**Kick-off: surface-mount placement machine**

Mid-sized contract electronics assemblers need a machine that takes small components from tape and places them on circuit boards. They run short batches and change product several times a shift, so standing time costs them as much as speed does. We plan 400 machines a year.

**Work**
- 20,000 parts an hour under good conditions, placed within ±0.05 mm.
- Parts from 0.4 × 0.2 mm to 45 mm square, up to 15 mm high and 30 g.
- Boards from 50 × 50 to 510 × 440 mm, 0.4 to 3 mm thick.
- At least 80 different 8 mm tapes on board, on 178 mm EIA-481 reels. Some 16 mm tapes come on 380 mm reels.
- One person prepares the next job's tapes away from the machine and changes over half of them within five minutes.

**Place and connections**
- Boards arrive and leave 900 mm above the floor, on linking conveyors cut to suit.
- Floor space is 2.2 m along the line by 2.5 m across, with everything included. Total mass is at most 2,000 kg.
- Supply is three-phase, 200 to 416 V, at most 4.8 kVA, with dry air at 0.55 MPa.
- The hall is static-protected.
- Operators work from both sides. Screens use VESA 75 mounts.

**Safety and handling**
- Reels must be within reach while the machine runs. Guarding follows ISO 13855 and ISO 13857.
- A power cut must not let any tool sink onto the board.
- The operator's shelf takes a leaning hand of 200 N. Guarding at the tape opening takes a 100 N knock.

**Money and means**
Factory cost should stay below $45,000 without tape feeders. We are machine builders with our own metalworking shop. We have no foundry. Our one large portal mill is heavily booked, so allow it a single setting per machine.

**Design reasoning**

## What 20,000 parts an hour asks

One part every 0.18 s rules out a trip to the tapes for each part. Several must be picked together, at the tapes' own pitch.

I take a favourable cycle: 200 mm from tapes to camera, 145 mm to the board, 5 mm between placements, and 165 × 155 mm back. At 1.5 m/s, with 19 m/s² along the line (X) and 12 m/s² across it (Y), the three long moves take 0.21 + 0.22 + 0.23 = 0.66 s. Each short step takes 0.03 s.

- Four spindles have 0.72 s a cycle, but the moves alone need 0.76 s.
- Eight have 1.44 s and need 0.89 s. That leaves 0.55 s for one joint pick and eight placements, so the vertical strokes must overlap the moves.

So the head gets eight spindles at 16 mm pitch, and the tape slots share that pitch.

## Where board, tapes and head go

| Choice | Alternative | Why it loses |
|---|---|---|
| Board stands still, one gantry moves | Tapes shuttle past a fixed pick point | 80 × 16 = 1,280 mm of tapes needs about twice that room; 2,200 is allowed |
| | Two gantries | A second beam and set of drives works against the cost aim |
| Four banks of 24 slots | One bank of 80 | X travel grows to 1,376 mm, and its screw would whirl |
| Ball screws | Linear motors | Magnet tracks and scales cost more; screws give the accelerations above |
| Welded steel base | Cast base | Needs a large pattern and an outside foundry |

Bank centres lie 272 mm either side of the middle. For every spindle to reach the outermost slot, the head must travel 272 + 184 + 56 = 512 mm each way; it has 525. The pick lines lie at ±400 mm in Y, within ±450 of travel.

## Screws that don't whirl

At 1.5 m/s a 50 mm lead turns at 1,800 rpm. The 25 mm X screw spans 1,248 mm between bearings. With a 21.5 mm root it may turn at 15.1 × 10⁷ × 21.5 / 1,248² = 2,080 rpm. A 40 mm lead would ask for 2,250.

Y has a screw at each end of the beam. A single central one at that height would cross the head's path.

| Axis | Needed | Available |
|---|---|---|
| X, about 21 kg with rotating parts | 21 × 19 = 400 N; 250 N rms | 271 N rated, 814 peak |
| Y, about 88 kg | 88 × 12 = 1,060 N; 590 N rms | 724 N rated, 2,150 peak |
| Each Z | 6.5 N return spring + 2.8 N buffer | 14 N rated |
| Board lift | About 200 N weight, plus clamping | 724 N rated |

A paired 7003 bearing takes the thrust of each X and Y screw, and the far bearing floats. Each Y rail sits on a solid 140 × 60 mm girder. With 500 N midway between columns 1,024 mm apart, simply supported, the girder sags 0.02 mm.

A runaway Y axis carries 88 × 1.5² / 2 = 99 J, shared by two urethane buffers rated at 80 J each.

## Eight spindles in 112 mm

The 25 mm Z motors cannot stand at 16 mm pitch, so they alternate front and back. Each drives a round rack through a 12 mm pinion.

A coil spring lifts each spindle when power fails. It gives at least 3.2 N, against about 1.5 N for spindle and part.

Two motors turn four spindles each, which saves six servos. The 28-tooth pulleys are wider than the pitch, so their belts run on two levels. The price is that four parts always turn together.

A sprung holder gives 1.2 mm and presses with 2.2 to 2.8 N. The large nozzle's 6.5 mm cup holds 33 mm² × 0.08 MPa = 2.6 N, against 0.3 N for a 30 g part.

## One height for every board

Belts carry the board at 900 mm. A lifting plate then raises a blade on each rail, which presses the board's edge under a lip at 903.5 mm. The top therefore lies at one height, whatever the thickness.

Raised nozzle tips stand at 935 mm. A 15 mm part passes over a placed 15 mm part with 935 − 15 − 918.5 = 1.5 mm to spare.

## Changing tapes with hands kept out

The front banks are tables on two carts. Two 40 mm cylinders lift each table 5 mm and clamp it under fixed seats with 1,300 N, less about 400 N of table weight. The machine sets the pick height, not the floor.

Reels hang outside the guarding. A light curtain watches the front opening. Curtain, relay and stop take 8 + 10 + 62 ms, so at 2,000 mm/s it needs 160 mm; the head's motors stay 182 mm away. Fillers and dummy feeders close the bay below it. At the rear the beam comes too close for a curtain, so a fixed glazed guard stands there.

## Materials and making

| Pieces | Material | Process |
|---|---|---|
| Base plates, columns, girders | S235 | Laser-cut or sawn, welded, stress relieved; deck and girders milled in one setting |
| Beam | 6061-T6 | Extruded 1 mm full on its seats, then milled |
| Saddles, screw housings, head blocks | 6061-T6 | Milled |
| Head cheeks | 6061-T6 | Laser-cut; holes reamed in one set-up |
| Racks, pinions | C45 | Turned; teeth cut or hobbed |
| Nozzles, holders | Stainless 304 | Turned, flats milled |
| Conveyor rails | 6061-T6 | Laser-cut, lead-ins milled |
| Lips, blades | Stainless 304 | Laser-cut |
| Feeder plates | 6061-T6 | Sawn, milled, reamed |
| Pillars, panels and bin shelves; hoods and tape bins | DC01; 5052-H32 | Laser-cut, folded, powder coated; each tape bin is welded from two folded halves before coating |
| Cart frames | S235 | Laser-cut or sawn, folded, welded |

Some 600 m of beam a year justifies an extrusion die. Relieving the base before milling keeps weld stress from bowing the finished seats. In the head, each dowel pair has one round hole and one slot, which takes up the pair's spacing error. The two cheeks still close a loop, so their holes must be reamed closely.

Motors, screws, guides, splines, fine nozzles, cameras, drivers, controller and feeders are bought.

## Lines, assembly and service

Two 80 × 24 mm chains, bent at R63, carry power, signals and air to the head. The rear conveyor rail's leads roll in loops as the width changes.

Assembly runs: base, board lift, electrics, conveyor, stations, gantry, bench-built head, covers, carts. Drivers and controller pass in through a window in the front wall, transformer and power supply through one in the rear wall. Changing a rotation belt means drawing its spindles out downwards.

## Check against the brief

- **Rate:** to be tested. The sums hold only for joint picks and short moves; differing part angles slow it.
- **±0.05 mm:** to be tested. Position is read at the motors. A 5 °C rise lengthens 1.1 m of screw by 0.06 mm, so the controller must correct for warm-up from each board's marks.
- **Smallest part:** to be tested. The chip nozzles' 0.6 mm bore is wider than the 0.2 mm chip, so four bought nozzles with a 0.1 mm bore lie in the station beside four large ones. They leave (0.2 − 0.1) / 2 = 0.05 mm of chip on either side of the bore, and hold 0.008 mm² × 0.08 MPa = 0.6 mN, against 0.001 mN for a chip of 0.1 mg. Such chips lie 2 mm apart in their tape, half a step of the feeders fitted, so they also need a feeder with a finer step.
- **Largest part:** height met on a flat board, with 1.5 mm clear; a board that bows up by more would touch, so the controller must route tall parts round placed ones. A 45 mm part also needs its neighbours' nozzles parked, and a wider feeder than the 8 and 16 mm ones fitted. Holding 30 g at speed is to be tested.
- **Boards:** length, width and thickness met, save one combination; a 510 mm board ends 256 mm from the middle, where every spindle reaches 469 mm, rails open from 50 to 460 mm, and the lips stand 3.5 mm above the belts. A board both 0.4 mm thick and 440 mm wide sags too far between the belts and needs a carrier, still to be designed. Support pins must be moved by hand before the rails close.
- **Tapes:** missed until the rear feeders have their guard. There are 96 positions for 8 mm tape, but only the front 48 may run before then; a 16 mm feeder with its 380 mm reel also blocks the slot on either side for 8 mm feeders. The rear 48 are fixed, lie behind screwed covers until used, and suit parts that seldom change.
- **Reels in reach while running:** met at the front, missed at the rear. Once feeders replace the covers there, an opening 100 mm high stays between the tapes at 900 mm and the glazed guard at 1,000 mm. Before release, a fixed guard round the feeders must take the covers' place, with its gaps worked out to ISO 13857 and the reels left outside it.
- **Changeover:** the two carts hold half the positions, but preparing the next job while they are docked needs a second pair. So each machine is delivered with four carts, two of which stand away from it; the second pair adds to its factory cost. Five minutes is to be tested.
- **900 mm transport height:** met, the belts' tops lie at 900 mm.
- **Floor space:** met as drawn, 1.95 × 2.24 m over shelves, casters and rear reels, of 2.2 × 2.5 m allowed; the tunnel guards named under Guarding must keep within it too.
- **Mass:** not shown. The estimate is 1.8 t with one pair of carts, plus 60 kg with the rear full; the rear guard, the tunnel guards and the second pair come on top. All pieces must be added up against 2,000 kg before release.
- **Power:** to be tested. Motors, controller and low-voltage supply are rated at 4.2 kW in all, before driver losses and power factor. With these, the cycle's draw must be worked out against 4.8 kVA. The transformer takes 200 to 416 V.
- **Air:** met; at 0.55 MPa the cylinders clamp with 1,300 N against 400 N of table weight.
- **Static:** antistatic belts and earthed rails; the plain acrylic panes must become an antistatic grade; to be tested.
- **Screens:** met, VESA 75 on both sides.
- **Guarding:** missed round the rear feeders, as said above, and at both conveyor ports. Each is open 816 × 237 mm, with the nozzles coming within 189 mm; ISO 13857 asks 850 mm even for a 120 mm opening. Each needs a tunnel guard, which isn't drawn yet. At 850 mm from the nozzles its mouth would stand 661 mm outside the port and overrun the floor space, so the mouth must be made small enough for a shorter tunnel. Elsewhere, curtain distance met by calculation; stopping time and openings to be tested.
- **Power cut:** spring force suffices at rest; motor drag to be tested. A spindle going down at 0.8 m/s carries 0.15 × 0.8² / 2 = 0.05 J and runs on over 10 mm, so its driver must brake it as power fails.
- **200 N on the shelf:** to be tested. Its 4 mm bend sees 200 × 145 / 480 = 60 MPa, but the 2 mm pillar behind it may flex; that must be worked out, or a backing plate added.
- **100 N knock:** met at the bay divider, with 56 MPa in its foot against a yield of 235 MPa; the sheet fillers and clear panes are to be tested.
- **Cost:** not costed, and open until everything but the tape feeders, with four carts, is priced against $45,000. The single gantry, ball screws, shared rotation motors and welded base serve it.
- **Portal mill:** met, one setting for the base; the 1,510 mm beam must go on another mill.

At the front, spent tape has no bin. It falls onto the cart trays, and must be cleared. At the rear it would fall to the floor, and tape underfoot can bring an operator down, so a removable bin of 360 × 160 × 250 mm stands on a shelf below each rear chute. Shelf and bin reach 788 mm back from the machine's middle, less far than the rear reels, so the depth stays 2.24 m. The bins must be emptied by hand. Tape leaves the chutes level, 70 mm above the bins' rims, and stiff tape can pass over them. The fixed guard round the rear feeders must therefore also turn it down into the bins, as the carts' aprons turn it down at the front. The model still lacks this guard, the tunnel guards at the conveyor ports and the second pair of carts.

design.py (build123d, millimetres) builds the pieces and their assembly, and ends with product, the parts list, where each made piece names the folder of its shop programs. Its other words: bodies: what moves as one, the first standing still; joins: how the copies of a body hold; joints: a tree, each at 0 in the pose drawn; stops: copies that meet at the end of a range; loops: pins that close a linkage; couples: gears, screws, belts and cables; followers: pushed along until they touch; springs: their two ends; cables: drawn only; order: each copy with the way it comes from, and how far; show: about six seconds of the product at work; yearly: how many are made in a year; spec: the ratings, loads, sizes and flows of such a product; drives: what moves each axis; tools: tool points with their payload. Part 1 of 7:

FILE: design.py
"""Single-gantry SMT placement machine with eight spindles and two feeder carts."""

import math
from collections import defaultdict
from functools import cache

from build123d import *


# ---------------------------------------------------------------- cabinet
HALF_W, HALF_D = 770, 781  # over the pillars
HALF_L = 825  # over the conveyor ends and the side box
SKIRT, SEAM, TOP, ROOF = 135, 622, 1440, 1467
BAY = 550  # half width of the feeder bay
SHEET, CORNER_R = 2, 4
PILLAR_BACK = 710  # where a pillar's inner side ends, clear of the beam on its buffers
ROOF_Y, ROOF_X = 330, 790
PORT_Y, PORT_Z, PORT_CUT = 408, (693, 973), 930  # conveyor opening
HOOD_X, HOOD_EDGE, WINDOW_EDGE = (-548, 438), 1378, 1147
HINGE_Y, HINGE_Z, HINGE_PITCH, HOOD_OPEN = -436, 1444, 260, 75
SHELF_Z, SHELF_T = 1082, 4

# ---------------------------------------------------------------- base
BASE_X, BASE_Y, WALL = HALF_W - SHEET, 620, 20
FLOOR, DECK = 160, 650  # top faces
FLOOR_T, DECK_T, WALL_FOOT = 10, 23, 140
DECK_X, DECK_STOCK = 600, 2  # the deck stands proud of its two wings; between its seams it is faced parallel to the girders' seats
WING = DECK - DECK_T + WALL
FOOT_X, FOOT_Y = 705, 555
POST, POST_T, POST_X, POST_Y = 40, 20, BAY + SHEET + 20, 720
COLUMN_X, COLUMN_Y = 692, 512
GIRDER_X, GIRDER_Y, GIRDER_Z = (622, 762), 735, (930, 990)
FRAME_TOP = TOP - SHEET  # top of the roof frame

# ---------------------------------------------------------------- gantry
Y_TRAVEL, X_TRAVEL, Z_TRAVEL = 900, 1050, 40
HEAD_X, HEAD_Y, TIP_Z = -440, -330, 935
Y_RAIL_X, Y_SCREW_X, Y_MOTOR_Y = 650, 722, -500
X_MOTOR_X = 641
LEAD = 50  # a long lead keeps the X and Y screws under their whirling speed
SCREW_RISE, NUT_RISE = 42, 28  # screw axis over its seat, nut housing face over the axis
SADDLE_Z = (GIRDER_Z[1] + 45, GIRDER_Z[1] + 90)
BEAM_Y, BEAM_D, BEAM_H, BEAM_HALF = 135, 100, 160, 755  # rail seats behind the nozzle row; section; half length
CHANNEL_D, CHANNEL_H, X_RAIL_Z = 40, 84, 60
BEAM_MID = SADDLE_Z[1] + BEAM_H / 2
CHAIN_W, CHAIN_H, CHAIN_R = 80, 24, 63  # nearly eight diameters of the thickest cable

# ---------------------------------------------------------------- head, from the nozzle tips
PITCH, SPINDLES = 16, 8
HEAD_HALF, CHEEK_T = 72, 8
PLATE_Y, PLATE_Z = (90, 105), (50, 409)
HOUSING_Z, SHELF_PLATE_Z, LIFTER_Z, Z_BLOCK_Z, MANIFOLD_Z = (50, 85), (111, 121), (191, 207), (211, 271), (285, 325)
RACK_Y, RACK_D, RACK_PITCH_LINE, RACK_LENGTH, Z_BLOCK_HALF = 13, 8, 3.5, 106, 26
MODULE, PINION_TEETH, BACKLASH = 0.5, 24, 0.04
PINION_R = MODULE * PINION_TEETH / 2
PINION_Z = sum(Z_BLOCK_Z) / 2
R_MOTOR_X, R_MOTOR_Y, SPINDLE_TEETH, R_MOTOR_TEETH = 32, 50.5, 28, 14  # a 184 belt is taut in the middle of the motor's float
SPRING = {"wire": 0.6, "outer": 9, "active_coils": 28, "free_length": 112, "fitted_length": LIFTER_Z[0] - SHELF_PLATE_Z[1]}
BUFFER_SPRING, OVERPUSH = {"wire": 0.35, "outer": 3.8, "active_coils": 7, "free_length": 11.2, "fitted_length": 7}, 1.2  # places with 2.2 to 2.8 N

# ---------------------------------------------------------------- conveyor
PASS_Z = 900  # SMEMA transport height
FIXED_EDGE, WIDTH, WIDTHS = -250, 440, (50, 460)
RAIL_T, RAIL_TOP = 10, PASS_Z + 3.5
STAND_X, STAND_T, CARRIAGE_T = 540, 16, 37
REAR_STAND_Y = FIXED_EDGE + WIDTHS[1] + RAIL_T + CARRIAGE_T
ROD_Z, WIDTH_SCREW_Z, WIDTH_MOTOR_Z, WIDTH_LEAD = 810, 760, 700, 10
TABLE_Z, TABLE_Y, TABLE_LIFT, LIFT_LEAD = (790, 800), -20, 34, 5
CLAMP_Z = RAIL_TOP - 0.1  # blades and pins at full lift: 0.3 past the thinnest board, which the servo squeezes at a set torque
BOARD = (510, WIDTH - 1, 1.6)
FEED = HALF_L - BOARD[0] / 2  # from the conveyor's ends to its middle

# ---------------------------------------------------------------- feeder banks and carts
BANK_X, SLOTS, PICK_Y = 272, 24, 400
BANK_Y, BANK_Z, BANK_HALF = (-680, -400), (760, 785), 208
FEEDER_PLATE_HALF, TABLE_DROP = 220, 5  # a cart brings its table in so much low
TRAY_Z, TRAY_FRONT, CART_HALF = (128, 134), -1135, 258
LEG_X, LEG_Y, LEG_Z, LEG_HALF = 227, -962, (160, 705), 25
UPRIGHT_X, UPRIGHT_Y, UPRIGHT_Z, UPRIGHT_T = (207, 255), -1018, (557, 1004), 3  # y: its front, which stands ahead of the leg
SMALL_REEL, LARGE_REEL = (178, -833, 868), (380, -885, 800)  # diameter, y and z of the hub (EIA-481)

STEEL, PLATE_STEEL, SHEET_STEEL, TURNING_STEEL = "steel C45", "mild steel S235", "steel DC01", "free-cutting steel 11SMnPb30"
ALUMINIUM, SHEET_ALUMINIUM, STAINLESS, BRASS = "aluminium 6061-T6", "aluminium 5052-H32", "stainless steel 304", "brass C360"
IVORY, BLUE, SLATE, BLACK = "#dadad2 paint", "#93b3dd paint", "#33364a paint", "#141416 paint"
WHITE_PLASTIC, BLACK_PLASTIC, BLACKENED, ZINC = "#ecece6 plastic", "#121214 plastic", "blackened steel", "zinc steel"

X, Y, Z = Vector(1, 0, 0), Vector(0, 1, 0), Vector(0, 0, 1)
ORIGIN, CUT = (0, 0, 0), Mode.SUBTRACT
SIDES = (1, -1)
THREAD_PITCH = {2: 0.4, 2.5: 0.45, 3: 0.5, 4: 0.7, 5: 0.8, 6: 1, 8: 1.25, 10: 1.5, 12: 1.75, 14: 2, 24: 3}
CLEARANCE = {2: 2.4, 3: 3.4, 4: 4.5, 5: 5.5, 6: 6.6, 8: 9, 10: 11}
TAP_DRILL = {2: 1.6, 2.5: 2.05, 3: 2.5, 4: 3.3, 5: 4.2, 6: 5, 8: 6.8, 10: 8.5, 12: 10.2, 14: 12, 24: 21}
CAP_HEAD = {2: 3.8, 3: 5.5, 4: 7, 5: 8.5, 6: 10, 8: 13}
FIT = 0.02  # a dowel's hole is reamed so much under in one piece, and so much over in the other
DOWEL_FLOAT = 0.5  # room each way along a dowel's slot


# ================================================================ features, used inside BuildPart
def both(v):
    return (-v, v)


def grid(xs, ys, zs):
    """All points with these coordinates; each is a number or a sequence."""
    xs, ys, zs = ([v] if isinstance(v, (int, float)) else v for v in (xs, ys, zs))
    return [(x, y, z) for x in xs for y in ys for z in zs]


def row(count, pitch, middle=0):
    return [middle + (i - (count - 1) / 2) * pitch for i in range(count)]


def shifted(points, by):
    return [tuple(Vector(p) + Vector(by)) for p in points]


def around(middle, half):
    return (middle - half, middle + half)


def block(x, y, z, mode=Mode.ADD):
    """A box between three pairs of coordinates."""
    with Locations(tuple(sum(pair) / 2 for pair in (x, y, z))):
        Box(*(abs(b - a) for a, b in (x, y, z)), mode=mode)


def boss(points, way, d, length, mode=Mode.ADD):
    """Cylinders from the points along a direction."""
    with Locations(*(Plane(p, z_dir=way) for p in points)):
        Cylinder(d / 2, length, align=(Align.CENTER, Align.CENTER, Align.MIN), mode=mode)


def drill(points, way, d, depth):
    boss(points, way, d, depth, CUT)


def clear(points, way, size, depth, sunk=0):
    """Clearance holes for screws, counterbored if sunk."""
    drill(points, way, CLEARANCE[size], depth)
    if sunk:
        drill(points, way, math.ceil(CAP_HEAD[size] + 1), sunk)


def tap(points, way, size, depth):
    """Blind tapped holes: the thread, and the core hole that runs on under it."""
    drill(points, way, size, depth)
    drill(points, way, TAP_DRILL[size], depth + 2.5 * THREAD_PITCH[size])


def ream(points, way, d, depth):
    """Blind reamed holes, with the drill's point under them."""
    for p in points:
        turned([(0, 0), (d / 2, 0), (d / 2, depth), (0, depth + 0.3 * d)], p, way, CUT)


def lead_in(points, way, d, size=0.5):
    """Chamfers the mouths of bores."""
    with Locations(*(Plane(p, z_dir=way) for p in points)):
        Cone(d / 2 + size, d / 2 - size, 2 * size, align=(Align.CENTER, Align.CENTER, Align.MIN), mode=CUT)


def outline(corners):
    """A face from corners (u, v) or (u, v, fillet radius)."""
    spots, runs = [Vector(*c[:2]) for c in corners], []
    for i, (p, c) in enumerate(zip(spots, corners)):
        if len(c) < 3 or not c[2]:
            runs.append((p, None, p))
            continue
        a, b = (spots[i - 1] - p).normalized(), (spots[(i + 1) % len(spots)] - p).normalized()
        half = math.radians(a.get_angle(b)) / 2
        reach = c[2] / math.tan(half)
        runs.append((p + a * reach, p + (a + b).normalized() * (c[2] / math.sin(half) - c[2]), p + b * reach))
    edges = []
    for (start, middle, end), (following, _, _) in zip(runs, runs[1:] + runs[:1]):
        if middle is not None:
            edges.append(Edge.make_three_point_arc(start, middle, end))
        if (following - end).length > 1e-6:
            edges.append(Edge.make_line(end, following))
    return Face(Wire(edges))


def rounded(u, v, r):
    return [(u[0], v[0], r), (u[1], v[0], r), (u[1], v[1], r), (u[0], v[1], r)]


def hexagon(across):
    return [(across / math.sqrt(3) * math.cos(k * math.pi / 3), across / math.sqrt(3) * math.sin(k * math.pi / 3)) for k in range(6)]


def polar(r, angle):
    return (r * math.cos(math.radians(angle)), r * math.sin(math.radians(angle)))


def sector(radii, angles):
    """A face between two radii and two angles."""
    inner, outer = ([polar(r, a) for a in (angles[0], sum(angles) / 2, angles[1])] for r in radii)
    return Face(Wire([Edge.make_three_point_arc(*inner), Edge.make_line(inner[2], outer[2]), Edge.make_three_point_arc(*outer[::-1]), Edge.make_line(outer[0], inner[0])]))


def mirrored(half):
    """A symmetric outline from its half at +u."""
    return half + [(-c[0], *c[1:]) for c in reversed(half)]


def prism(axis, sketch, span, mode=Mode.ADD):
    """Extrudes an outline along "x" (it is drawn in y, z), "y" (in x, z), "z" (in x, y) or a plane's normal."""
    low, high = sorted(span)
    planes = {"x": (Plane.YZ.offset(low), X), "y": (Plane.XZ.offset(-low), Y), "z": (Plane.XY.offset(low), Z)}
    plane, way = (axis.offset(low), axis.z_dir) if isinstance(axis, Plane) else planes[axis]
    extrude(plane * (sketch if isinstance(sketch, Face) else outline(sketch)), high - low, dir=way, mode=mode)


def slot(ends, way, width, depth):
    """A round-ended slot between two centres."""
    a, b = map(Vector, ends)
    extrude(Plane((a + b) / 2, x_dir=b - a, z_dir=way) * outline(rounded(both(((b - a).length + width) / 2), both(width / 2), width / 2)), depth, dir=way, mode=CUT)


def dowel_slot(pair):
    """The two centres of the slot for the second dowel of a pair; it points at the first, which has a round hole."""
    first, second = map(Vector, pair)
    return [second + (second - first).normalized() * end for end in both(DOWEL_FLOAT)]


def turned(profile, at=ORIGIN, way=Z, mode=Mode.ADD):
    """Revolves a profile of (radius, height) corners."""
    plane = Plane(at, z_dir=way)
    revolve(plane.location * (Plane.XZ * outline(profile)), Axis(at, way), mode=mode)


def ring(bore, outside, span, chamfer=0):
    r, (z0, z1), c = outside / 2, span, chamfer
    turned([(bore / 2, z0), (r - c, z0), (r, z0 + c), (r, z1 - c), (r - c, z1), (bore / 2, z1)] if c else [(bore / 2, z0), (r, z0), (r, z1), (bore / 2, z1)])


def fold(axis, line, span, t=SHEET, r=SHEET):
    """A bent strip. Its metal lies left of the line, or right if t is negative; r is the inside radius, or a corner's third number."""
    spots = [Vector(*p[:2]) for p in line]
    lefts = [Z.cross(b - a).normalized() for a, b in zip(spots, spots[1:])]
    near, far = [line[0][:2]], [tuple(spots[0] + lefts[0] * t)[:2]]
    for p, corner, a, b in zip(spots[1:], line[1:], lefts, lefts[1:]):
        inside = corner[2] if len(corner) > 2 else r
        radii = (inside + abs(t), inside) if a.cross(b).Z * t > 0 else (inside, inside + abs(t))
        near.append((p.X, p.Y, radii[0]))
        far.append((*tuple(p + (a + b) * (t / (1 + a.dot(b))))[:2], radii[1]))
    prism(axis, near + [line[-1][:2], tuple(spots[-1] + lefts[-1] * t)[:2]] + far[::-1], span)


def pan(x, y, z, t=SHEET):
    """A tray folded up from a floor at z[0] to a rim at z[1], with closed corners."""
    up, edge = math.copysign(t, z[1] - z[0]), 2 * t + 0.5
    fold("y", [(x[0], z[1]), (x[0], z[0]), (x[1], z[0]), (x[1], z[1])], (y[0] + edge, y[1] - edge), up, t)
    fold("x", [(y[0], z[1]), (y[0], z[0]), (y[1], z[0]), (y[1], z[1])], (x[0] + edge, x[1] - edge), up, t)
    walls = (z[0] + math.copysign(edge, up), z[1])
    for side in ((x[0], x[0] + t), (x[1] - t, x[1])):
        block(side, (y[0] + t + 0.4, y[1] - t - 0.4), walls)
    for side in ((y[0], y[0] + t), (y[1] - t, y[1])):
        block((x[0] + t, x[1] - t), side, walls)


def tube(axis, u, v, wall, span):
    """A length of rectangular steel tube."""
    prism(axis, rounded(u, v, 2 * wall), span)
    prism(axis, rounded((u[0] + wall, u[1] - wall), (v[0] + wall, v[1] - wall), wall), span, CUT)


def belt_line(wheels, grow):
    """The closed line round wheels (x, y, radius) taken anticlockwise; a negative radius runs on the belt's back."""
    circles, runs, edges = [(Vector(x, y), r + grow) for x, y, r in wheels], [], []
    for (a, ra), (b, rb) in zip(circles, circles[1:] + circles[:1]):
        along = (b - a).normalized()
        lean = (ra - rb) / (b - a).length
        out = along * lean + along.cross(Z) * math.sqrt(1 - lean**2)
        runs.append((a + out * ra, b + out * rb))
    for (start, end), (following, _) in zip(runs, runs[1:] + runs[:1]):
        edges += [Edge.make_line(start, end), Edge.make_tangent_arc(end, end - start, following)]
    return Wire(edges)


def belt(wheels, thickness, width):
    prism("z", Face(belt_line(wheels, thickness), [belt_line(wheels, 0)]), both(width / 2))


# ================================================================ list of pieces
PIECES, MAKERS = {}, {}


def piece(name, **entry):
    def register(function):
        PIECES[name], MAKERS[name] = entry, cache(function)
        return MAKERS[name]

    return register


def made(name, material, finish, **more):
    return piece(name, folder=name.lower().replace(" ", "_").replace("-", "_"), material=material, finish=finish, **more)


def bought(name, sold_as, finish, grams=None, **more):
    return piece(name, bought=sold_as, finish=finish, **({"grams": grams} if grams else {}), **more)


def threads(points, way, size, length, male=False, pitch=None):
    return [{"male": male, "d": size, "pitch": pitch or THREAD_PITCH[size], "from": list(p), "to": list(Vector(p) + way * length)} for p in points]


# ================================================================ fasteners and bearings
@cache
def cap_screw(size, length):
    with BuildPart() as part:
        r, head, tip = size / 2, CAP_HEAD[size] / 2, min(0.12 * size, 0.6)
        turned([(0, -length), (r - tip, -length), (r, tip - length), (r, 0), (head, 0), (head, 0.9 * size), (head - 0.1 * size, size), (0, size)])
        prism("z", hexagon({2: 1.5, 3: 2.5, 4: 3, 5: 4, 6: 5, 8: 6}[size]), (0.45 * size, size), CUT)
    return part.part


@cache
def button_screw(size, length):
    with BuildPart() as part:
        r, head, high, tip = size / 2, {3: 5.7, 4: 7.6, 5: 9.5, 6: 10.5, 8: 14}[size] / 2, 0.55 * size, min(0.12 * size, 0.6)
        turned([(0, -length), (r - tip, -length), (r, tip - length), (r, 0), (head, 0), (head, 0.15 * high), (0.88 * head, 0.45 * high), (0.42 * head, high), (0, high)])
        prism("z", hexagon({3: 2, 4: 2.5, 5: 3, 6: 4, 8: 5}[size]), (0.4 * high, high), CUT)
    return part.part


@cache
def set_screw(size, length):
    with BuildPart() as part:
        r, tip = size / 2, 0.12 * size
        turned([(0, -length), (r - tip, -length), (r, tip - length), (r, 0), (0, 0)])
        prism("z", hexagon(size / 2), (-0.39 * size, 0), CUT)
    return part.part


@cache
def nut(size):
    with BuildPart() as part:
        across, high = {3: (5.5, 2.4), 4: (7, 3.2), 5: (8, 4.7), 6: (10, 5.2), 24: (36, 21.5)}[size]
        prism("z", hexagon(across), (0, high))
        drill([ORIGIN], Z, size, high)
    return part.part


@cache
def dowel(size, length):
    with BuildPart() as part:
        ring(0, size, (0, length), 0.1 * size)
    return part.part


PULL_DOWEL = (4, 14)


@bought("Pull dowel", "hardened dowel pin 4 x 14 with an M2.5 extraction thread", "steel")
def make_pull_dowel():
    with BuildPart() as part:
        ring(0, PULL_DOWEL[0], (0, PULL_DOWEL[1]), 0.4)
        drill([ORIGIN], Z, TAP_DRILL[2.5], 5)
    return part.part


CLINCH_HOLE = 5.4


@bought("Clinch nut", "CLINCH M4", ZINC)
def make_clinch_nut():
    with BuildPart() as part:
        turned([(2, -0.9), (CLINCH_HOLE / 2, -0.9), (CLINCH_HOLE / 2, 0), (3.95, 0), (3.95, 2), (2, 2)])
    return part.part


CLAMP_GAP = 0.5  # a paired bearing stands so far out of its seat, and its cap clamps it whatever its width tolerance
BEARINGS = {  # bore, outside, width, diameter between the rings, sold as
    "7003": (17, 35, 20, 24, "sealed angular contact ball bearing pair 7003 DF, 17x35x20"),
    "6003": (17, 35, 10, 22.8, "sealed ball bearing 6003-2RS, 17x35x10"),
    "7001": (12, 28, 16, 18, "sealed angular contact ball bearing pair 7001 DF, 12x28x16"),
    "608": (8, 22, 7, 12.5, "sealed ball bearing 608-2RS, 8x22x7"),
    "6700": (10, 15, 4, 12.4, "ball bearing 6700ZZ, 10x15x4"),
    "684": (4, 9, 8, 5.5, "ball bearing pair 684ZZ DB, 4x9x8"),
}


@cache
def bearing_ring(number, outer):
    bore, outside, width, between, _ = BEARINGS[number]
    with BuildPart() as part:
        r, middle, ball, face = between / 2, width / 2, 0.12 * (outside - between), (outside if outer else bore) / 2
        track = [(r, 0), (r, middle - ball), (r + ball, middle), (r, middle + ball), (r, width)]  # the balls
        turned(track + ([(face - 0.3, width), (face, width - 0.3), (face, 0.3), (face - 0.3, 0)] if outer else [(face, width), (face, 0)]))
    return part.part


# ================================================================ hole patterns that several pieces share, from the machine's datum
FEET = grid(both(FOOT_X), both(FOOT_Y), 0)
SIDE_SCREWS = grid(HALF_W, (-590, 0, 590), (170, 590))
FAN_PANEL_Y, BOX_PANEL_Y, SERVICE_Z = (-482, -92), (-80, 326), (210, 530)
FAN_PANEL_SCREWS, BOX_PANEL_SCREWS = (grid(HALF_W + SHEET, (a + 12, b - 12), (SERVICE_Z[0] + 10, SERVICE_Z[1] - 12)) for a, b in (FAN_PANEL_Y, BOX_PANEL_Y))
FANS = grid(HALF_W, (-372, -242), 374)
FAN_SCREWS = grid(0, both(52.5), both(52.5))  # 120 mm fan frame
FRONT_SCREWS = grid(both(495), -BASE_Y - SHEET, (190, 490))
STRIP_SCREWS = grid(row(8, 132), -BASE_Y - SHEET, 608)
CORNER_SCREWS = grid(BAY - 18, -BASE_Y - SHEET, (170, 545))
PILLAR_SCREWS = grid(BAY, -POST_Y, (720, 930, 1300))
ROOF_RAIL_X, ROOF_RAIL_Z = POST_X + POST / 2, FRAME_TOP - 6
ANGLE = (40, 4)
ROOF_RAIL = Pos(ROOF_RAIL_X + ANGLE[1], 0, ROOF_RAIL_Z) * Rot(Y=180)
ROOF_RAIL_SCREWS = grid(ROOF_RAIL_X + ANGLE[1], both(POST_Y), ROOF_RAIL_Z - 24)
CROSS_BAR_Y = (-430, -300)
ROOF_SCREWS = grid(row(5, 230), -ROOF_Y - 14, TOP)
SIDE_COVER_SCREWS = grid((610, 740), -ROOF_Y - 14, TOP + SHEET)
LID_SCREWS = grid((-690, -200, 200, 690), both(280), ROOF + 3)
HINGES = grid(row(4, HINGE_PITCH), HINGE_Y, HINGE_Z)
HINGE_SCREWS = grid(both(20), 16, -1), grid(both(20), -18, -1)  # fixed and moving leaf, from the pin
FILLER_SCREWS = grid((465, 525), -418, TOP)
TOWER, TOWER_LEAD = (-525, -262, ROOF + 3), (-500, -385, FRAME_TOP)
TOWER_SCREWS = [(26, 0, 4), (-13, 22.5, 4), (-13, -22.5, 4)]
ARM_BASE = (623, -405, TOP)
ARM_SCREWS = grid(both(17), both(35), 6)
BAY_SENSOR_SCREWS, BAY_GUARD_SCREWS = grid(BAY - 3, -POST_Y, around(1056, 82)), grid(BAY, -POST_Y, (1030, 1115))
PILLAR_EARTH = (BAY, -760, 860)
INTERLOCK_SCREWS, HOOD_STOP_SCREWS = grid(-BAY + 25, (-758, -742), 1400), grid(-BAY + 22, -POST_Y, (1368, 1388))

STAND_SCREWS = grid(both(22), -32, 14)
STANDS = [Pos(s * STAND_X, FIXED_EDGE - RAIL_T, DECK) for s in SIDES] + [Pos(s * STAND_X, REAR_STAND_Y, DECK) * Rot(Z=180) for s in SIDES]
TABLE_POSTS = grid(both(180), around(TABLE_Y, 150), DECK)
BUSHING_SCREWS = grid(both(19), 0, 6)
LIFT_HOUSING_SCREWS = grid(both(42), 0, 8)
CAMERAS = grid(0, both(390), DECK)
CAMERA_SCREWS = grid(both(28), both(46), 8)
NOZZLE_STATION, REJECT_BIN, SHELF_POST_H = (-200, -335, DECK), (170, -335, DECK), 243
STATION_POSTS, BIN_POSTS = grid(both(85), 0, 0), grid(both(30), 0, 0)
BANK_SCREWS = grid(both(BANK_HALF - 6), (BANK_Y[0] + 70, BANK_Y[1] - 30), BANK_Z[1])
DOCK_PINS, DOCK_H = grid(both(165), -534, DECK), 80
DOCK_SCREWS = [(s * 19, s * 19, DOCK_H - 7) for s in SIDES]
GUIDE_X = BANK_HALF + 11
GUIDE_SCREWS = grid(0, (-600, -470), DECK + 20)
DIVIDER_FOOT_T, BUMPER_H, STUD_POST_D = 12, 25, 20
DIVIDER_SCREWS = grid(0, (-600, -560), DECK + DIVIDER_FOOT_T)
CART_STOPS, CART_STOP = grid(both(BANK_HALF - 4), BANK_Y[1] + BUMPER_H, DECK), (20, 60, 75)
CART_STOP_SCREWS = grid(0, around(CART_STOP[1] / 2, 18), CART_STOP[2])
SEAT_X, SEAT_Y, SEAT_POSTS = 240, -530, grid(0, both(70), 0)
CHUTE_SCREWS = grid(both(118), (-580, -480), DECK + SHEET)
SOCKET_X, SOCKET_Y = DOCK_PINS[1][0], (-599, -563)
SOCKET_SCREWS = grid(around(SOCKET_X, 21), sum(SOCKET_Y) / 2, DECK + 8)
WAY_D, PILLAR_WAY, SIDE_WAY, MIDDLE_WAY, WALL_WAY_Z, INLET = 60, (620, 672), (690, 350), (0, 298), 330, (600, 450)  # cable ways
AIR_INLET, INLET_SCREWS = (690, 450, FLOOR - FLOOR_T), grid(both(28), both(28), 4)
EARTH_SCREWS = grid(row(5, -30, 540), 360, FLOOR)  # supply, console pillar, front rail, rear rail, earth terminals
WALL_CABLE_HOLES = grid(both(PILLAR_WAY[0]), -BASE_Y, WALL_WAY_Z)
DECK_FIELD = both(DECK_X - 20)
DECK_CABLE_HOLES = grid(MIDDLE_WAY[0], both(MIDDLE_WAY[1]), DECK)
WING_CABLE_HOLES = [p for x, y in (PILLAR_WAY, SIDE_WAY) for p in grid(x, both(y), WING)]

# Units on the base's floor: middle, and width, depth and height over their foot flanges
CABINET = {
    "Controller": ((-270, -400), (380, 320, 270)),
    "Y driver": ((0, -430), (70, 220, 180)),
    "X driver": ((170, -430), (70, 220, 180)),
    "Multi-axis driver": ((340, -430), (200, 240, 200)),
    "Transformer": ((-300, 420), (320, 240, 270)),
    "Power supply": ((-50, 440), (100, 240, 130)),
    "Dump valve": ((400, 250), (90, 130, 90)),
    "Valve island": ((400, 450), (110, 130, 70)),
}
Y_DRIVER_STEP = 85
DIN_RAILS, BASE_BOARD = grid(170, (265, 520), FLOOR), (170, 380, FLOOR)
BASE_PLUGS = {  # the middles of the base board's sockets, by what they serve
    "supply": [(-54, 21)], "console": [(22, 32), (42, 32)], "fan": [(-30, 32), (-20, 32)], "valves": [(-44, -32)], "tower": [(-30, -32)], "lamps": [(-18, -32)],
    "key": [(x, -32) for x in row(2, 10, 3)], "board sensor": [(x, -32) for x in row(3, 10, 28)], "bay sensor": [(48, -32)], "docks": [(-2, -22)], "safety": [(8, -22)],
}
DIN_SCREWS = grid(both(115), 0, 1)
BOARD_SIZE, BOARD_SCREWS = (130, 80), grid(both(60), both(35), 0)
AIR_UNIT = (-690, -BASE_Y, 470)
AIR_UNIT_SCREWS = grid(both(45), -4, 0)


def unit_screws(name):
    width, depth, _ = CABINET[name][1]
    return grid(both(width / 2 - 20) if width > 150 else 0, both(depth / 2 - 9), 3)


def unit_places(name):
    x, y = CABINET[name][0]
    return [(x + k * Y_DRIVER_STEP, y, FLOOR) for k in range(1 + (name == "Y driver"))]


def placed_points(place, points):
    return [tuple((place * Pos(p)).position) for p in points]


def spread(places, points):
    """A hole pattern repeated at several places."""
    return [p for at in places for p in shifted(points, at)]


def level(points, x=None, y=None, z=None):
    """The points moved onto a face."""
    return [tuple(old if new is None else new for old, new in zip(p, (x, y, z))) for p in points]


def handed(points, hand):
    return [(hand * p[0], *p[1:]) for p in points]


def half_turned(points):
    return [(-x, -y, z) for x, y, z in points]


BANKS = grid(both(BANK_X), 0, 0)
GUIDES = spread(BANKS, grid(both(GUIDE_X), 0, 0))
SOCKETS = spread(BANKS, SOCKET_SCREWS) + half_turned(spread(BANKS, SOCKET_SCREWS))
REAR_POSTS = level(half_turned(spread(BANKS, BANK_SCREWS)), z=DECK)
SEATS = spread(BANKS, grid(both(SEAT_X), SEAT_Y, DECK))
CHUTES = spread(BANKS, CHUTE_SCREWS) + half_turned(spread(BANKS, CHUTE_SCREWS))
SHELF_POSTS = shifted(STATION_POSTS, NOZZLE_STATION) + shifted(BIN_POSTS, REJECT_BIN)


# ================================================================ welded base
@made("Deck wing", PLATE_STEEL, BLACK)
def make_deck_wing():
    with BuildPart() as part:
        ear, reach, edge = BAY - 8, POST_Y + 32, BASE_X - 8
        half = [(DECK_X, BASE_Y), (ear, BASE_Y), (ear, reach, 5), (edge, reach, 5)]
        prism("z", half + [(x, -y, *r) for x, y, *r in reversed(half)], (WING - WALL, WING))
        drill(WING_CABLE_HOLES, -Z, WAY_D, WALL)
    return part.part


@made("Deck", PLATE_STEEL, BLACK)
def make_deck():
    with BuildPart() as part:
        block(both(DECK_X), both(BASE_Y), (DECK - DECK_T, DECK + DECK_STOCK))
        block(DECK_FIELD, both(BASE_Y), (DECK, DECK + DECK_STOCK), CUT)
        drill(DECK_CABLE_HOLES, -Z, WAY_D, DECK_T)
        drill([(0, TABLE_Y, DECK)], -Z, 50.5, DECK_T)
        drill(TABLE_POSTS, -Z, 25, DECK_T)
        tap(shifted(MOTOR_SCREWS[60], (0, TABLE_Y, DECK - DECK_T)), Z, 5, 12)
        docks = spread(GUIDES, GUIDE_SCREWS) + spread(SEATS, SEAT_POSTS) + spread(spread(BANKS, CART_STOPS), CART_STOP_SCREWS)
        drill(level([p for at in STANDS for p in placed_points(at, STAND_SCREWS)] + docks + REAR_POSTS + SHELF_POSTS, z=DECK), -Z, 8, DECK_T)
        drill(level(spread(CAMERAS, CAMERA_SCREWS) + spread(spread(BANKS, DOCK_PINS), DOCK_SCREWS) + DIVIDER_SCREWS + SOCKETS + shifted(LIFT_HOUSING_SCREWS, (0, TABLE_Y, 0)), z=DECK), -Z, 6, DECK_T)
        tap(level(spread(TABLE_POSTS, BUSHING_SCREWS) + CHUTES, z=DECK), -Z, 4, 12)
    return part.part


@made("Floor", PLATE_STEEL, BLACK)
def make_floor():
    with BuildPart() as part:
        block(both(BASE_X - WALL), both(BASE_Y - WALL), (FLOOR - FLOOR_T, FLOOR))
        drill(level(FEET, z=FLOOR), -Z, 30, FLOOR_T)
        drill([(*INLET, FLOOR)], -Z, 50, FLOOR_T)
        drill([AIR_INLET], Z, 14, FLOOR_T)
        units = [p for name in CABINET for p in spread(unit_places(name), unit_screws(name))]
        drill(level(units + spread(DIN_RAILS, DIN_SCREWS) + shifted(INLET_SCREWS, (*INLET, 0)) + EARTH_SCREWS, z=FLOOR), -Z, 5, FLOOR_T)
        drill(shifted(BOARD_SCREWS, BASE_BOARD), -Z, 3, FLOOR_T)
    return part.part


@made("Side wall", PLATE_STEEL, BLACK)
def make_side_wall():
    with BuildPart() as part:
        face = (BASE_X - WALL, BASE_X)
        prism("x", rounded(both(BASE_Y), (WALL_FOOT, DECK - DECK_T), 0), face)
        for a, b in (FAN_PANEL_Y, BOX_PANEL_Y):
            prism("x", rounded((a + 30, b - 30), (SERVICE_Z[0] + 35, SERVICE_Z[1] - 60), 15), face, CUT)
        drill(level(SIDE_SCREWS + FAN_PANEL_SCREWS + BOX_PANEL_SCREWS, x=BASE_X), -X, 5, WALL)
    return part.part


@made("Cross wall", PLATE_STEEL, BLACK)
def make_cross_wall():
    with BuildPart() as part:
        face = (-BASE_Y, WALL - BASE_Y)
        prism("y", rounded(both(BASE_X - WALL), (FLOOR - FLOOR_T, DECK - DECK_T), 0), face)  # the carts' trays pass under it
        prism("y", rounded(both(478), (195, 545), 15), face, CUT)
        drill(WALL_CABLE_HOLES, Y, WAY_D, WALL)
        screws = FRONT_SCREWS + STRIP_SCREWS + CORNER_SCREWS + handed(CORNER_SCREWS, -1) + shifted(AIR_UNIT_SCREWS, AIR_UNIT)
        drill(level(screws, y=-BASE_Y), Y, 5, WALL)
    return part.part


@made("Column", PLATE_STEEL, BLACK)
def make_column():
    with BuildPart() as part:
        tube("z", both(60), both(100), 10, (0, GIRDER_Z[0] - WING))
        drill([(-60, 0, 40)], X, 10, 10)  # vent
    return part.part


@made("Cover post", PLATE_STEEL, BLACK)  # flat, to leave room for the beam on one side and the buttons' contact blocks on the other
def make_cover_post():
    with BuildPart() as part:
        block(both(POST / 2), both(POST_T / 2), (WING, ROOF_RAIL_Z - 6))
        for size, screws in ((5, PILLAR_SCREWS + BAY_GUARD_SCREWS), (4, HOOD_STOP_SCREWS), (3, BAY_SENSOR_SCREWS)):
            tap(level(screws, x=-POST / 2, y=0), X, size, 2 * size + 1)
        tap(level(ROOF_RAIL_SCREWS[:1], x=POST / 2, y=0), -X, 6, 12)
    return part.part


FOOT_BOSS_H = 50


@made("Foot boss", PLATE_STEEL, IVORY, threads=threads([ORIGIN], Z, 24, FOOT_BOSS_H))
def make_foot_boss():
    with BuildPart() as part:
        ring(24, 64, (0, FOOT_BOSS_H), 1)
    return part.part


@made("Foot pad", PLATE_STEEL, BLACK)
def make_foot_pad():
    with BuildPart() as part:
        turned([(0, 0), (79, 0), (80, 1), (80, 14, 6), (30, 34), (24, 52), (12, 52), (12, 30), (0, 30)])
    return part.part


FOOT_STUD_Z = (30, 165)


@made("Foot stud", TURNING_STEEL, ZINC, threads=threads([(0, 0, 42)], Z, 24, 93, male=True))
def make_foot_stud():
    with BuildPart() as part:
        top = FOOT_STUD_Z[1] - FOOT_STUD_Z[0]
        turned([(0, 0), (11, 0), (11.95, 1), (11.95, 23), (12, 25), (12, top - 2), (10, top), (0, top)])
        for s in SIDES:  # spanner flats
            block(both(13), (s * 9.5, s * 13), (25, 39), CUT)
    return part.part


Y_RAIL_LENGTH, Y_RAIL_MID, RAIL_SHOULDER = 1200, 130, 2
Y_RAIL_SCREWS = grid(row(15, 80), 0, 14)
Y_FAR, X_FAR = 1176, 1324  # from the motor's face to the far bearing block
# Past each end of travel a nut runs free, then into its buffer, which stops a runaway at full speed before any metal meets. Those on X stand 1 nearer.
END_GAP, BUFFER_L, NUT_L, NUT_FLANGE, NUT_HOUSING_L = 4, 40, 70, 12, 68
TRAY_SCREWS = grid(-GIRDER_X[1] - SHEET, (-280, -40, 200), 960)


def screw_frame(hand):
    """A Y screw drive's frame: from the motor's face along the screw, z away from the seat."""
    return Pos(hand * Y_SCREW_X, Y_MOTOR_Y, GIRDER_Z[1] + SCREW_RISE) * Rot(Z=90)


def drive_seat_screws(far):
    return BRACKET_SCREWS + shifted(BLOCK_SCREWS, (BLOCK_X, 0, 0)) + shifted(BLOCK_SCREWS, (far, 0, 0))


def drive_seat_dowels(far):
    return BRACKET_DOWELS + shifted(BLOCK_DOWELS, (BLOCK_X, 0, 0)) + shifted(BLOCK_DOWELS, (far, 0, 0))


LIMIT_SCREWS = grid(both(8), 0, 6.5)


def limit_switches(axis):
    """Under a nut housing, just past each end of its travel; in the screw drive's frame."""
    far, side = (Y_FAR, 22) if axis == "Y" else (X_FAR, -22)
    trip = BUFFER_L + END_GAP / 2
    return grid((BLOCK_X + BLOCK_T + trip + NUT_L - NUT_HOUSING_L, far - trip - NUT_FLANGE), side, -SCREW_RISE)


def girder(hand):
    with BuildPart() as part:
        (inner, outer), (bottom, seat), shoulder = GIRDER_X, GIRDER_Z, Y_RAIL_X - 14
        prism("y", handed([(inner, bottom), (outer, bottom), (outer, seat), (shoulder, seat), (shoulder, seat + RAIL_SHOULDER), (inner, seat + RAIL_SHOULDER)], hand), both(GIRDER_Y))
        rail = [(hand * Y_RAIL_X, Y_RAIL_MID + x, seat) for x, _, _ in Y_RAIL_SCREWS]
        tap(rail + level(placed_points(screw_frame(hand), drive_seat_screws(Y_FAR)), z=seat), -Z, 8, 20)
        ream(placed_points(screw_frame(hand), drive_seat_dowels(Y_FAR)), -Z, SEAT_DOWEL[0] - FIT, SEAT_DOWEL[1] / 2 + 2)
        if hand < 0:
            tap(level(TRAY_SCREWS, x=-outer), X, 5, 12)
        else:
            tap(level(placed_points(screw_frame(hand), spread(limit_switches("Y"), LIMIT_SCREWS)), z=seat), -Z, 3, 8)
    return part.part


@made("Right girder", PLATE_STEEL, BLACK)
def make_right_girder():
    return girder(1)


@made("Left girder", PLATE_STEEL, BLACK)
def make_left_girder():
    return girder(-1)


@made("Roof rail", PLATE_STEEL, BLUE)
def make_roof_rail():
    with BuildPart() as part:
        leg, wall = ANGLE
        prism("y", [(0, 0), (leg, 0), (leg, wall), (wall, wall), (wall, leg), (0, leg)], both(POST_Y + POST / 2))
        clear(placed_points(ROOF_RAIL.inverse(), ROOF_RAIL_SCREWS), X, 6, wall)
    return part.part


@made("Cross bar", PLATE_STEEL, BLUE)
def make_cross_bar():
    with BuildPart() as part:
        end, (front, back), ear = BASE_X - 4, CROSS_BAR_Y, (ARM_BASE[0] - 80, ARM_BASE[1] - 60)  # the ear carries the monitor arm
        prism("z", [(-end, front, 3), (ear[0], front, 10), (*ear, 8), (end, ear[1], 8), (end, back, 3), (-end, back, 3)], (ROOF_RAIL_Z, FRAME_TOP))
        drill(level(shifted(ARM_SCREWS, ARM_BASE), z=FRAME_TOP), -Z, 5, 6)
        hinges = spread(HINGES, HINGE_SCREWS[0])
        drill(level(ROOF_SCREWS + SIDE_COVER_SCREWS + handed(SIDE_COVER_SCREWS, -1) + hinges + FILLER_SCREWS, z=FRAME_TOP), -Z, 4, 6)
        drill([TOWER_LEAD], -Z, 12, 6)
    return part.part


# ================================================================ covers
BUTTON_X, BUTTON_Z, CONTROL_DEPTH = (578, 618, 658), (1218, 1264), 44  # 22 mm control holes; depth with one contact block
STOP_BUTTON, CLAMP_KEY, PLAIN_KEY = (715, -HALF_D, 1218), (741, -HALF_D, 1286), (-664, -HALF_D, 1224)
MAIN_SWITCH, PILOT_LAMP = (701, -HALF_D, 710), (701, -HALF_D, 787)
CARD_SLOT = ((564, 584), (702, 808))
GROMMET = (HALF_W, -695, 1350)
SHELF_SCREWS = grid((590, 648, 730), -HALF_D - SHELF_T, SHELF_Z - 26)
MOUSE_SHELF_SCREWS = grid((745, 785), (-890, -820), SHELF_Z)
POCKET_SCREWS = grid(HALF_W + SHEET, (-735, -690), 1268)

def pillar(hand, console=False, mains=False):
    """Front, sides and top are folded from one blank."""
    with BuildPart() as part:
        bend, low = CORNER_R + SHEET, SEAM + 2
        fold("z", handed([(BAY, -PILLAR_BACK), (BAY, -HALF_D), (HALF_W, -HALF_D), (HALF_W, -BASE_Y - 2)], hand), (low, TOP - bend - 1), hand * SHEET, CORNER_R)
        side = [(bend + 1 - HALF_D, DECK - 2), (-PORT_Y, DECK - 2), (-PORT_Y, PORT_CUT), (-ROOF_Y - 1, PORT_Z[1]), (-ROOF_Y - 1, FRAME_TOP - 0.5), (bend + 1 - HALF_D, FRAME_TOP - 0.5)]
        prism("x", side, (hand * BASE_X, hand * HALF_W))
        block((hand * (BAY - 1), hand * (BAY + 3)), (20 - HALF_D, -PILLAR_BACK), (low, WING + 2), CUT)
        fold("x", [(-HALF_D, TOP - 40), (-HALF_D, TOP), (40 - HALF_D, TOP)], (hand * (BAY + bend + 1), hand * (HALF_W - bend - 1)), -SHEET, CORNER_R)
        block((hand * BAY, hand * HALF_W), (bend + 1 - HALF_D, -ROOF_Y - 1), (FRAME_TOP, TOP))
        clear(handed(PILLAR_SCREWS + BAY_GUARD_SCREWS, hand), X * hand, 5, SHEET)
        clear(level(handed(SIDE_COVER_SCREWS, hand), z=TOP), -Z, 4, SHEET)
        clear(level(handed(BAY_SENSOR_SCREWS, hand), x=hand * BAY), X * hand, 3, SHEET)
        if console:
            drill(grid(BUTTON_X, -HALF_D, BUTTON_Z) + [STOP_BUTTON, CLAMP_KEY], Y, 22.3, SHEET)
            clear(level(SHELF_SCREWS, y=-HALF_D), Y, 4, SHEET)
            drill([GROMMET], -X, 26, SHEET)
            clear(level(shifted(ARM_SCREWS, ARM_BASE), z=TOP), -Z, 5, SHEET)
        else:
            drill([PLAIN_KEY], Y, 22.3, SHEET)
            drill(level(INTERLOCK_SCREWS, x=-BAY), -X, CLINCH_HOLE, SHEET)
            clear(level(HOOD_STOP_SCREWS, x=-BAY), -X, 4, SHEET)
        if mains:
            drill([MAIN_SWITCH], Y, 22.3, SHEET)
            drill([PILOT_LAMP], Y, 16.2, SHEET)
            block(CARD_SLOT[0], (-HALF_D, SHEET - HALF_D), CARD_SLOT[1], CUT)
            drill(level(POCKET_SCREWS, x=HALF_W), -X, CLINCH_HOLE, SHEET)
            clear([PILLAR_EARTH], X, 5, SHEET)
    return part.part


@made("Front console pillar", SHEET_STEEL, IVORY)
def make_front_console_pillar():
    return pillar(1, console=True, mains=True)


@made("Rear console pillar", SHEET_STEEL, IVORY)
def make_rear_console_pillar():
    return pillar(1, console=True)


@made("Plain pillar", SHEET_STEEL, IVORY)
def make_plain_pillar():
    return pillar(-1)


def corner_cover(hand):
    with BuildPart() as part:
        back = -BASE_Y - SHEET
        line = [(BAY - 32, back, 0), (BAY, back, SHEET), (BAY, -HALF_D), (HALF_W, -HALF_D), (HALF_W, back)]
        fold("z", handed(line, hand), (SKIRT, SEAM - 4), hand * SHEET, CORNER_R)
        clear(handed(CORNER_SCREWS, hand), Y, 5, SHEET)
        if hand < 0:  # window for the air gauge
            prism("y", rounded((-728, -650), (455, 570), 3), (-HALF_D, SHEET - HALF_D), CUT)
    return part.part


@made("Right corner cover", SHEET_STEEL, IVORY)
def make_right_corner_cover():
    return corner_cover(1)


@made("Left corner cover", SHEET_STEEL, IVORY)
def make_left_corner_cover():
    return corner_cover(-1)


def side_panel(serviced):
    with BuildPart() as part:
        face, top = (BASE_X, HALF_W), DECK - 4
        prism("x", mirrored([(BASE_Y, SKIRT, 2), (BASE_Y, top, 2), (PORT_Y - 1.5, top), (PORT_Y - 1.5, PORT_Z[0] - 10)]), face)
        fold("y", [(HALF_W, top), (HALF_W, PORT_Z[0]), (HALF_W - 20, PORT_Z[0])], both(PORT_Y - 1.5))
        clear(SIDE_SCREWS, -X, 5, SHEET)
        if serviced:
            for a, b in (FAN_PANEL_Y, BOX_PANEL_Y):
                prism("x", rounded((a + 28, b - 28), (SERVICE_Z[0] + 33, SERVICE_Z[1] - 58), 10), face, CUT)
            clear(level(FAN_PANEL_SCREWS + BOX_PANEL_SCREWS, x=HALF_W), -X, 5, SHEET)
        else:  # air inlet slots
            for y in row(10, 30, sum(FAN_PANEL_Y) / 2):
                prism("x", rounded(around(y, 4), (270, 450), 4), face, CUT)
    return part.part


@made("Right side panel", SHEET_STEEL, IVORY)
def make_right_side_panel():
    return side_panel(True)


@made("Left side panel", SHEET_STEEL, IVORY)
def make_left_side_panel():
    return side_panel(False)


@made("Fan panel", SHEET_STEEL, IVORY)
def make_fan_panel():
    with BuildPart() as part:
        prism("x", rounded(FAN_PANEL_Y, SERVICE_Z, 3), (HALF_W, HALF_W + SHEET))
        drill(FANS, X, 115, SHEET)
        clear(spread(FANS, FAN_SCREWS), X, 4, SHEET)
        clear(FAN_PANEL_SCREWS, -X, 5, SHEET)
    return part.part


BOX_Y, BOX_Z = (-72, 318), (230, 490)


@made("Box panel", SHEET_STEEL, IVORY)
def make_box_panel():
    with BuildPart() as part:
        face = (HALF_W, HALF_W + SHEET)
        prism("x", rounded(BOX_PANEL_Y, SERVICE_Z, 3), face)
        prism("x", rounded((BOX_Y[0] + 25, BOX_Y[1] - 25), (BOX_Z[0] + 20, BOX_Z[1] - 25), 8), face, CUT)
        clear(BOX_PANEL_SCREWS, -X, 5, SHEET)
    return part.part


@made("Side box", SHEET_STEEL, IVORY)
def make_side_box():
    with BuildPart() as part:
        pan(BOX_Y, BOX_Z, (HALF_L - HALF_W - SHEET, 0))
        for x in row(8, 42, sum(BOX_Y) / 2):  # air slots in the underside
            prism("y", rounded(around(x, 15), (16, 24), 4), (BOX_Z[0], BOX_Z[0] + SHEET), CUT)
    return part.part


@made("Front panel", SHEET_STEEL, "#c4c4ba paint")
def make_front_panel():
    with BuildPart() as part:
        prism("y", rounded(both(BAY - 34), (FLOOR - FLOOR_T, 568), 3), (-BASE_Y - SHEET, -BASE_Y))
        clear(FRONT_SCREWS, Y, 5, SHEET)
    return part.part


@made("Bay strip", SHEET_STEEL, IVORY)
def make_bay_strip():
    with BuildPart() as part:
        prism("y", rounded(both(BAY - 34), (575, DECK - 1), 2), (-BASE_Y - SHEET, -BASE_Y))
        clear(STRIP_SCREWS, Y, 5, SHEET)
    return part.part


# At the rear, two shelves share the strip's screws and carry the bins for spent tape
BIN_X, BIN_HALF, BIN_Y, BIN_Z = 264, 180, (-785, -BASE_Y - 2 * SHEET - 1), (332, 582)
BIN_SCREWS = [p for p in STRIP_SCREWS if abs(abs(p[0]) - BIN_X) < 70]


@made("Bin shelf", SHEET_STEEL, BLACK)
def make_bin_shelf():
    with BuildPart() as part:
        back, front, low = -BASE_Y - SHEET, BIN_Y[0] - 1 - SHEET, BIN_Z[0] - SHEET
        fold("x", [(back, BIN_SCREWS[0][2] + 10), (back, low), (front, low), (front, low + 12)], both(150), -SHEET)
        clear(shifted(BIN_SCREWS[2:], (-BIN_X, -SHEET, 0)), Y, 5, SHEET)
    return part.part


@made("Tape bin", SHEET_ALUMINIUM, SLATE)  # lifts over the shelf's lip, under the reels
def make_tape_bin():
    with BuildPart() as part:
        pan(both(BIN_HALF), BIN_Y, BIN_Z)
    return part.part


ROOF_NUTS = level([p for p in LID_SCREWS if abs(p[0]) < BAY], z=ROOF - SHEET)
SIDE_COVER_NUTS = level([p for p in LID_SCREWS if p[0] > BAY], z=ROOF - SHEET)


def hat(foot):
    """The roof's section: a lip on each side, lying at this height."""
    return mirrored([(ROOF_Y, ROOF), (ROOF_Y, foot + SHEET), (ROOF_Y + 24, foot + SHEET)][::-1])[::-1]


@made("Roof", SHEET_STEEL, BLUE)
def make_roof():
    with BuildPart() as part:
        fold("x", hat(FRAME_TOP), both(BAY - 1), -SHEET)
        clear(ROOF_SCREWS + half_turned(ROOF_SCREWS), -Z, 4, SHEET)
        drill(ROOF_NUTS, Z, CLINCH_HOLE, SHEET)
        clear(level(shifted(TOWER_SCREWS, TOWER), z=ROOF), -Z, 4, SHEET)
    return part.part


@made("Side cover", SHEET_STEEL, BLUE)
def make_side_cover():
    with BuildPart() as part:
        edge = 2 * SHEET + 0.5
        fold("y", [(BAY, ROOF), (ROOF_X, ROOF, CORNER_R), (ROOF_X, PORT_Z[1]), (HALF_W - 2, PORT_Z[1])], both(ROOF_Y - edge), -SHEET)
        fold("x", hat(TOP), (BAY, HALF_W), -SHEET)
        fold("z", [(HALF_W + 0.5, -ROOF_Y), (ROOF_X, -ROOF_Y), (ROOF_X, ROOF_Y), (HALF_W + 0.5, ROOF_Y)], (PORT_Z[1] + edge, ROOF - CORNER_R - edge))
        clear(SIDE_COVER_SCREWS + [(x, -y, z) for x, y, z in SIDE_COVER_SCREWS], -Z, 4, SHEET)
        drill(SIDE_COVER_NUTS, Z, CLINCH_HOLE, SHEET)
    return part.part


@made("Lid", SHEET_ALUMINIUM, "#a9bddb paint")
def make_lid():
    with BuildPart() as part:
        prism("z", rounded(both(715), both(300), 5), (ROOF, ROOF + 3))
        clear(LID_SCREWS, -Z, 4, 3)
        clear(level(shifted(TOWER_SCREWS, TOWER), z=ROOF + 3), -Z, 4, 3)
    return part.part


HOOD_FACE, HOOD_R, WINDOW_T = -HALF_D - SHEET, 10, 5
HOOD_MID, SASH_W, SASH_Y, SASH_Z = sum(HOOD_X) / 2, 32, (WINDOW_T - HALF_D, WINDOW_T + 6 - HALF_D), (1240, 1396)  # the window's frame: its bars' width, faces and middles
SASH_X = row(3, 468, HOOD_MID)
HOOD_SCREWS, WINDOW_SCREWS = grid(row(5, 234, HOOD_MID), HOOD_FACE, SASH_Z[1]), grid(SASH_X, -HALF_D, SASH_Z[0])
TAG_SCREWS = grid((-510, -496), SASH_Y[1] + 15, SASH_Z[1])


@made("Hood", SHEET_ALUMINIUM, SLATE)
def make_hood():
    with BuildPart() as part:
        (left, right), edge, back = HOOD_X, 2 * SHEET + 0.5, HINGE_Y - 4
        fold("x", [(back, TOP), (HOOD_FACE, TOP), (HOOD_FACE, HOOD_EDGE)], (left + edge, right - edge), SHEET, HOOD_R)
        block(HOOD_X, (HOOD_FACE, -HALF_D), (HOOD_EDGE, TOP - HOOD_R - edge))
        fold("y", [(left, TOP - 22), (left, TOP), (right, TOP), (right, TOP - 22)], (HOOD_FACE + HOOD_R + edge, back - 12), -SHEET)
        clear(level(spread(HINGES, HINGE_SCREWS[1]), z=TOP), -Z, 4, SHEET)
        clear(HOOD_SCREWS, Y, 4, SHEET)
    return part.part


@made("Hood strip", ALUMINIUM, "aluminium")  # spreads the hinges' torque along the hood
def make_hood_strip():
    with BuildPart() as part:
        block(both(HINGES[-1][0] + 35), (HINGE_Y - 56, HINGE_Y - 6), (FRAME_TOP - 6, FRAME_TOP))
        drill(level(spread(HINGES, HINGE_SCREWS[1]), z=FRAME_TOP), -Z, 4, 6)
    return part.part


def window_line(face, top):
    return [(face, top), (face, WINDOW_EDGE, 50), (face + 66, WINDOW_EDGE)]


@made("Window", "acrylic", "#100e1c plastic")
def make_window():
    with BuildPart() as part:
        fold("x", window_line(-HALF_D, TOP - 26), HOOD_X, WINDOW_T)
        drill(level(HOOD_SCREWS + WINDOW_SCREWS, y=-HALF_D), Y, 5.5, WINDOW_T)  # with room for the pane to grow
    return part.part


@made("Window frame", SHEET_ALUMINIUM, BLACK)  # behind the pane
def make_window_frame():
    with BuildPart() as part:
        half, (low, high) = SASH_W / 2, SASH_Z
        prism("y", rounded((SASH_X[0] - half, SASH_X[-1] + half), (low - half, high + half), 4), SASH_Y)
        for left, right in zip(SASH_X, SASH_X[1:]):
            prism("y", rounded((left + half, right - half), (low + half, high - half), 8), SASH_Y, CUT)
        drill(level(HOOD_SCREWS + WINDOW_SCREWS + TAG_SCREWS, y=SASH_Y[0]), Y, 4, 6)
    return part.part


@made("Hood filler", SHEET_STEEL, "#0e0d14 paint")
def make_hood_filler():
    with BuildPart() as part:
        fold("x", [(-406, TOP), (-HALF_D, TOP, HOOD_R), *window_line(-HALF_D, TOP)[1:]], (HOOD_X[1] + 5, BAY - 2))
        clear(level(FILLER_SCREWS, z=TOP), -Z, 4, SHEET)
    return part.part


def hinge_leaf(way, seat, screws):
    with BuildPart() as part:
        block(both(30), (way * 6, way * 26), (seat - HINGE_Z, -1))
        for a, b in ((-30, -12.1), (12.1, 30)) if way > 0 else ((-12, 12),):
            boss([(a, 0, 0)], X, 10, b - a)
            block((a, b), (0, way * 8), (-4, -1))
        if way < 0:  # the lug lands on the cross bar when the hood is open
            landing = FRAME_TOP - HINGE_Z
            prism("x", outline([(0, -3), (7, landing), (12, landing), (12, -2), (0, 4)]).rotate(Axis.Z, HOOD_OPEN), both(12))
        else:
            block(both(12.1), (0, 14.5), (-7, 0), CUT)
        boss([(-30 if way > 0 else -12, 0, 0)], X, 5 if way > 0 else 5.06, 60 if way > 0 else 24, Mode.ADD if way > 0 else CUT)
        clear(screws, -Z, 4, 6)
    return part.part


TORQUE_HINGE = "one-way torque hinge 60 mm, 8 N m on closing, with end stops"  # four hold twice the hood's 15 N m


@bought("Hinge fixed leaf", TORQUE_HINGE, "#1d2a4a paint", 70)
def make_hinge_fixed_leaf():
    return hinge_leaf(1, FRAME_TOP, HINGE_SCREWS[0])


@bought("Hinge moving leaf", TORQUE_HINGE, "#1d2a4a paint", 50)
def make_hinge_moving_leaf():
    return hinge_leaf(-1, TOP, HINGE_SCREWS[1])


@bought("Hood switch", "coded RFID safety switch, ISO 14119 type 4, two self-testing channels, 24 V", BLACK_PLASTIC, 80)
def make_hood_switch():
    with BuildPart() as part:
        block((0, 25), (-766, -734), (1350, 1412))
        clear(level(INTERLOCK_SCREWS, x=25), -X, 4, 25)
    return part.part


@bought("Hood tag", "coded RFID tag for a guard interlock, passive", BLACK_PLASTIC, 15)
def make_hood_tag():
    with BuildPart() as part:
        (left, face, z), (right, _, _) = TAG_SCREWS
        block((left - 9, right + 9), (SASH_Y[1], face), around(z, 12))
        clear(TAG_SCREWS, -Y, 4, face - SASH_Y[1])
    return part.part


@bought("Hood stop", "door stop block with a 12 mm buffer", BLACK_PLASTIC, 30)
def make_hood_stop():
    with BuildPart() as part:
        block((-BAY, HOOD_STOP_SCREWS[0][0]), around(-POST_Y, 9), (1358, 1412))
        boss([(15 - BAY, -POST_Y, 1412)], Z, 12, FRAME_TOP - 1412)
        clear(HOOD_STOP_SCREWS, -X, 4, 22)
    return part.part


# ================================================================ operator's station
@made("Keyboard shelf", SHEET_STEEL, BLACK)
def make_keyboard_shelf():
    with BuildPart() as part:
        prism("z", rounded((520, 812), (-930, -HALF_D - 2 * SHELF_T - 1), 4), (SHELF_Z - SHELF_T, SHELF_Z))
        fold("x", [(-HALF_D - 30, SHELF_Z), (-HALF_D, SHELF_Z), (-HALF_D, SHELF_Z - 50)], (570, 750), -SHELF_T, SHELF_T)
        clear(SHELF_SCREWS, Y, 4, SHELF_T)
        clear(MOUSE_SHELF_SCREWS, -Z, 4, SHELF_T)
    return part.part


@made("Mouse shelf", SHEET_ALUMINIUM, "#5f7c9c paint")
def make_mouse_shelf():
    with BuildPart() as part:
        prism("z", rounded((725, 975), (-932, -792), 8), (SHELF_Z - SHELF_T - 6, SHELF_Z - SHELF_T))
        drill(MOUSE_SHELF_SCREWS, -Z, 4, SHELF_T + 6)
    return part.part
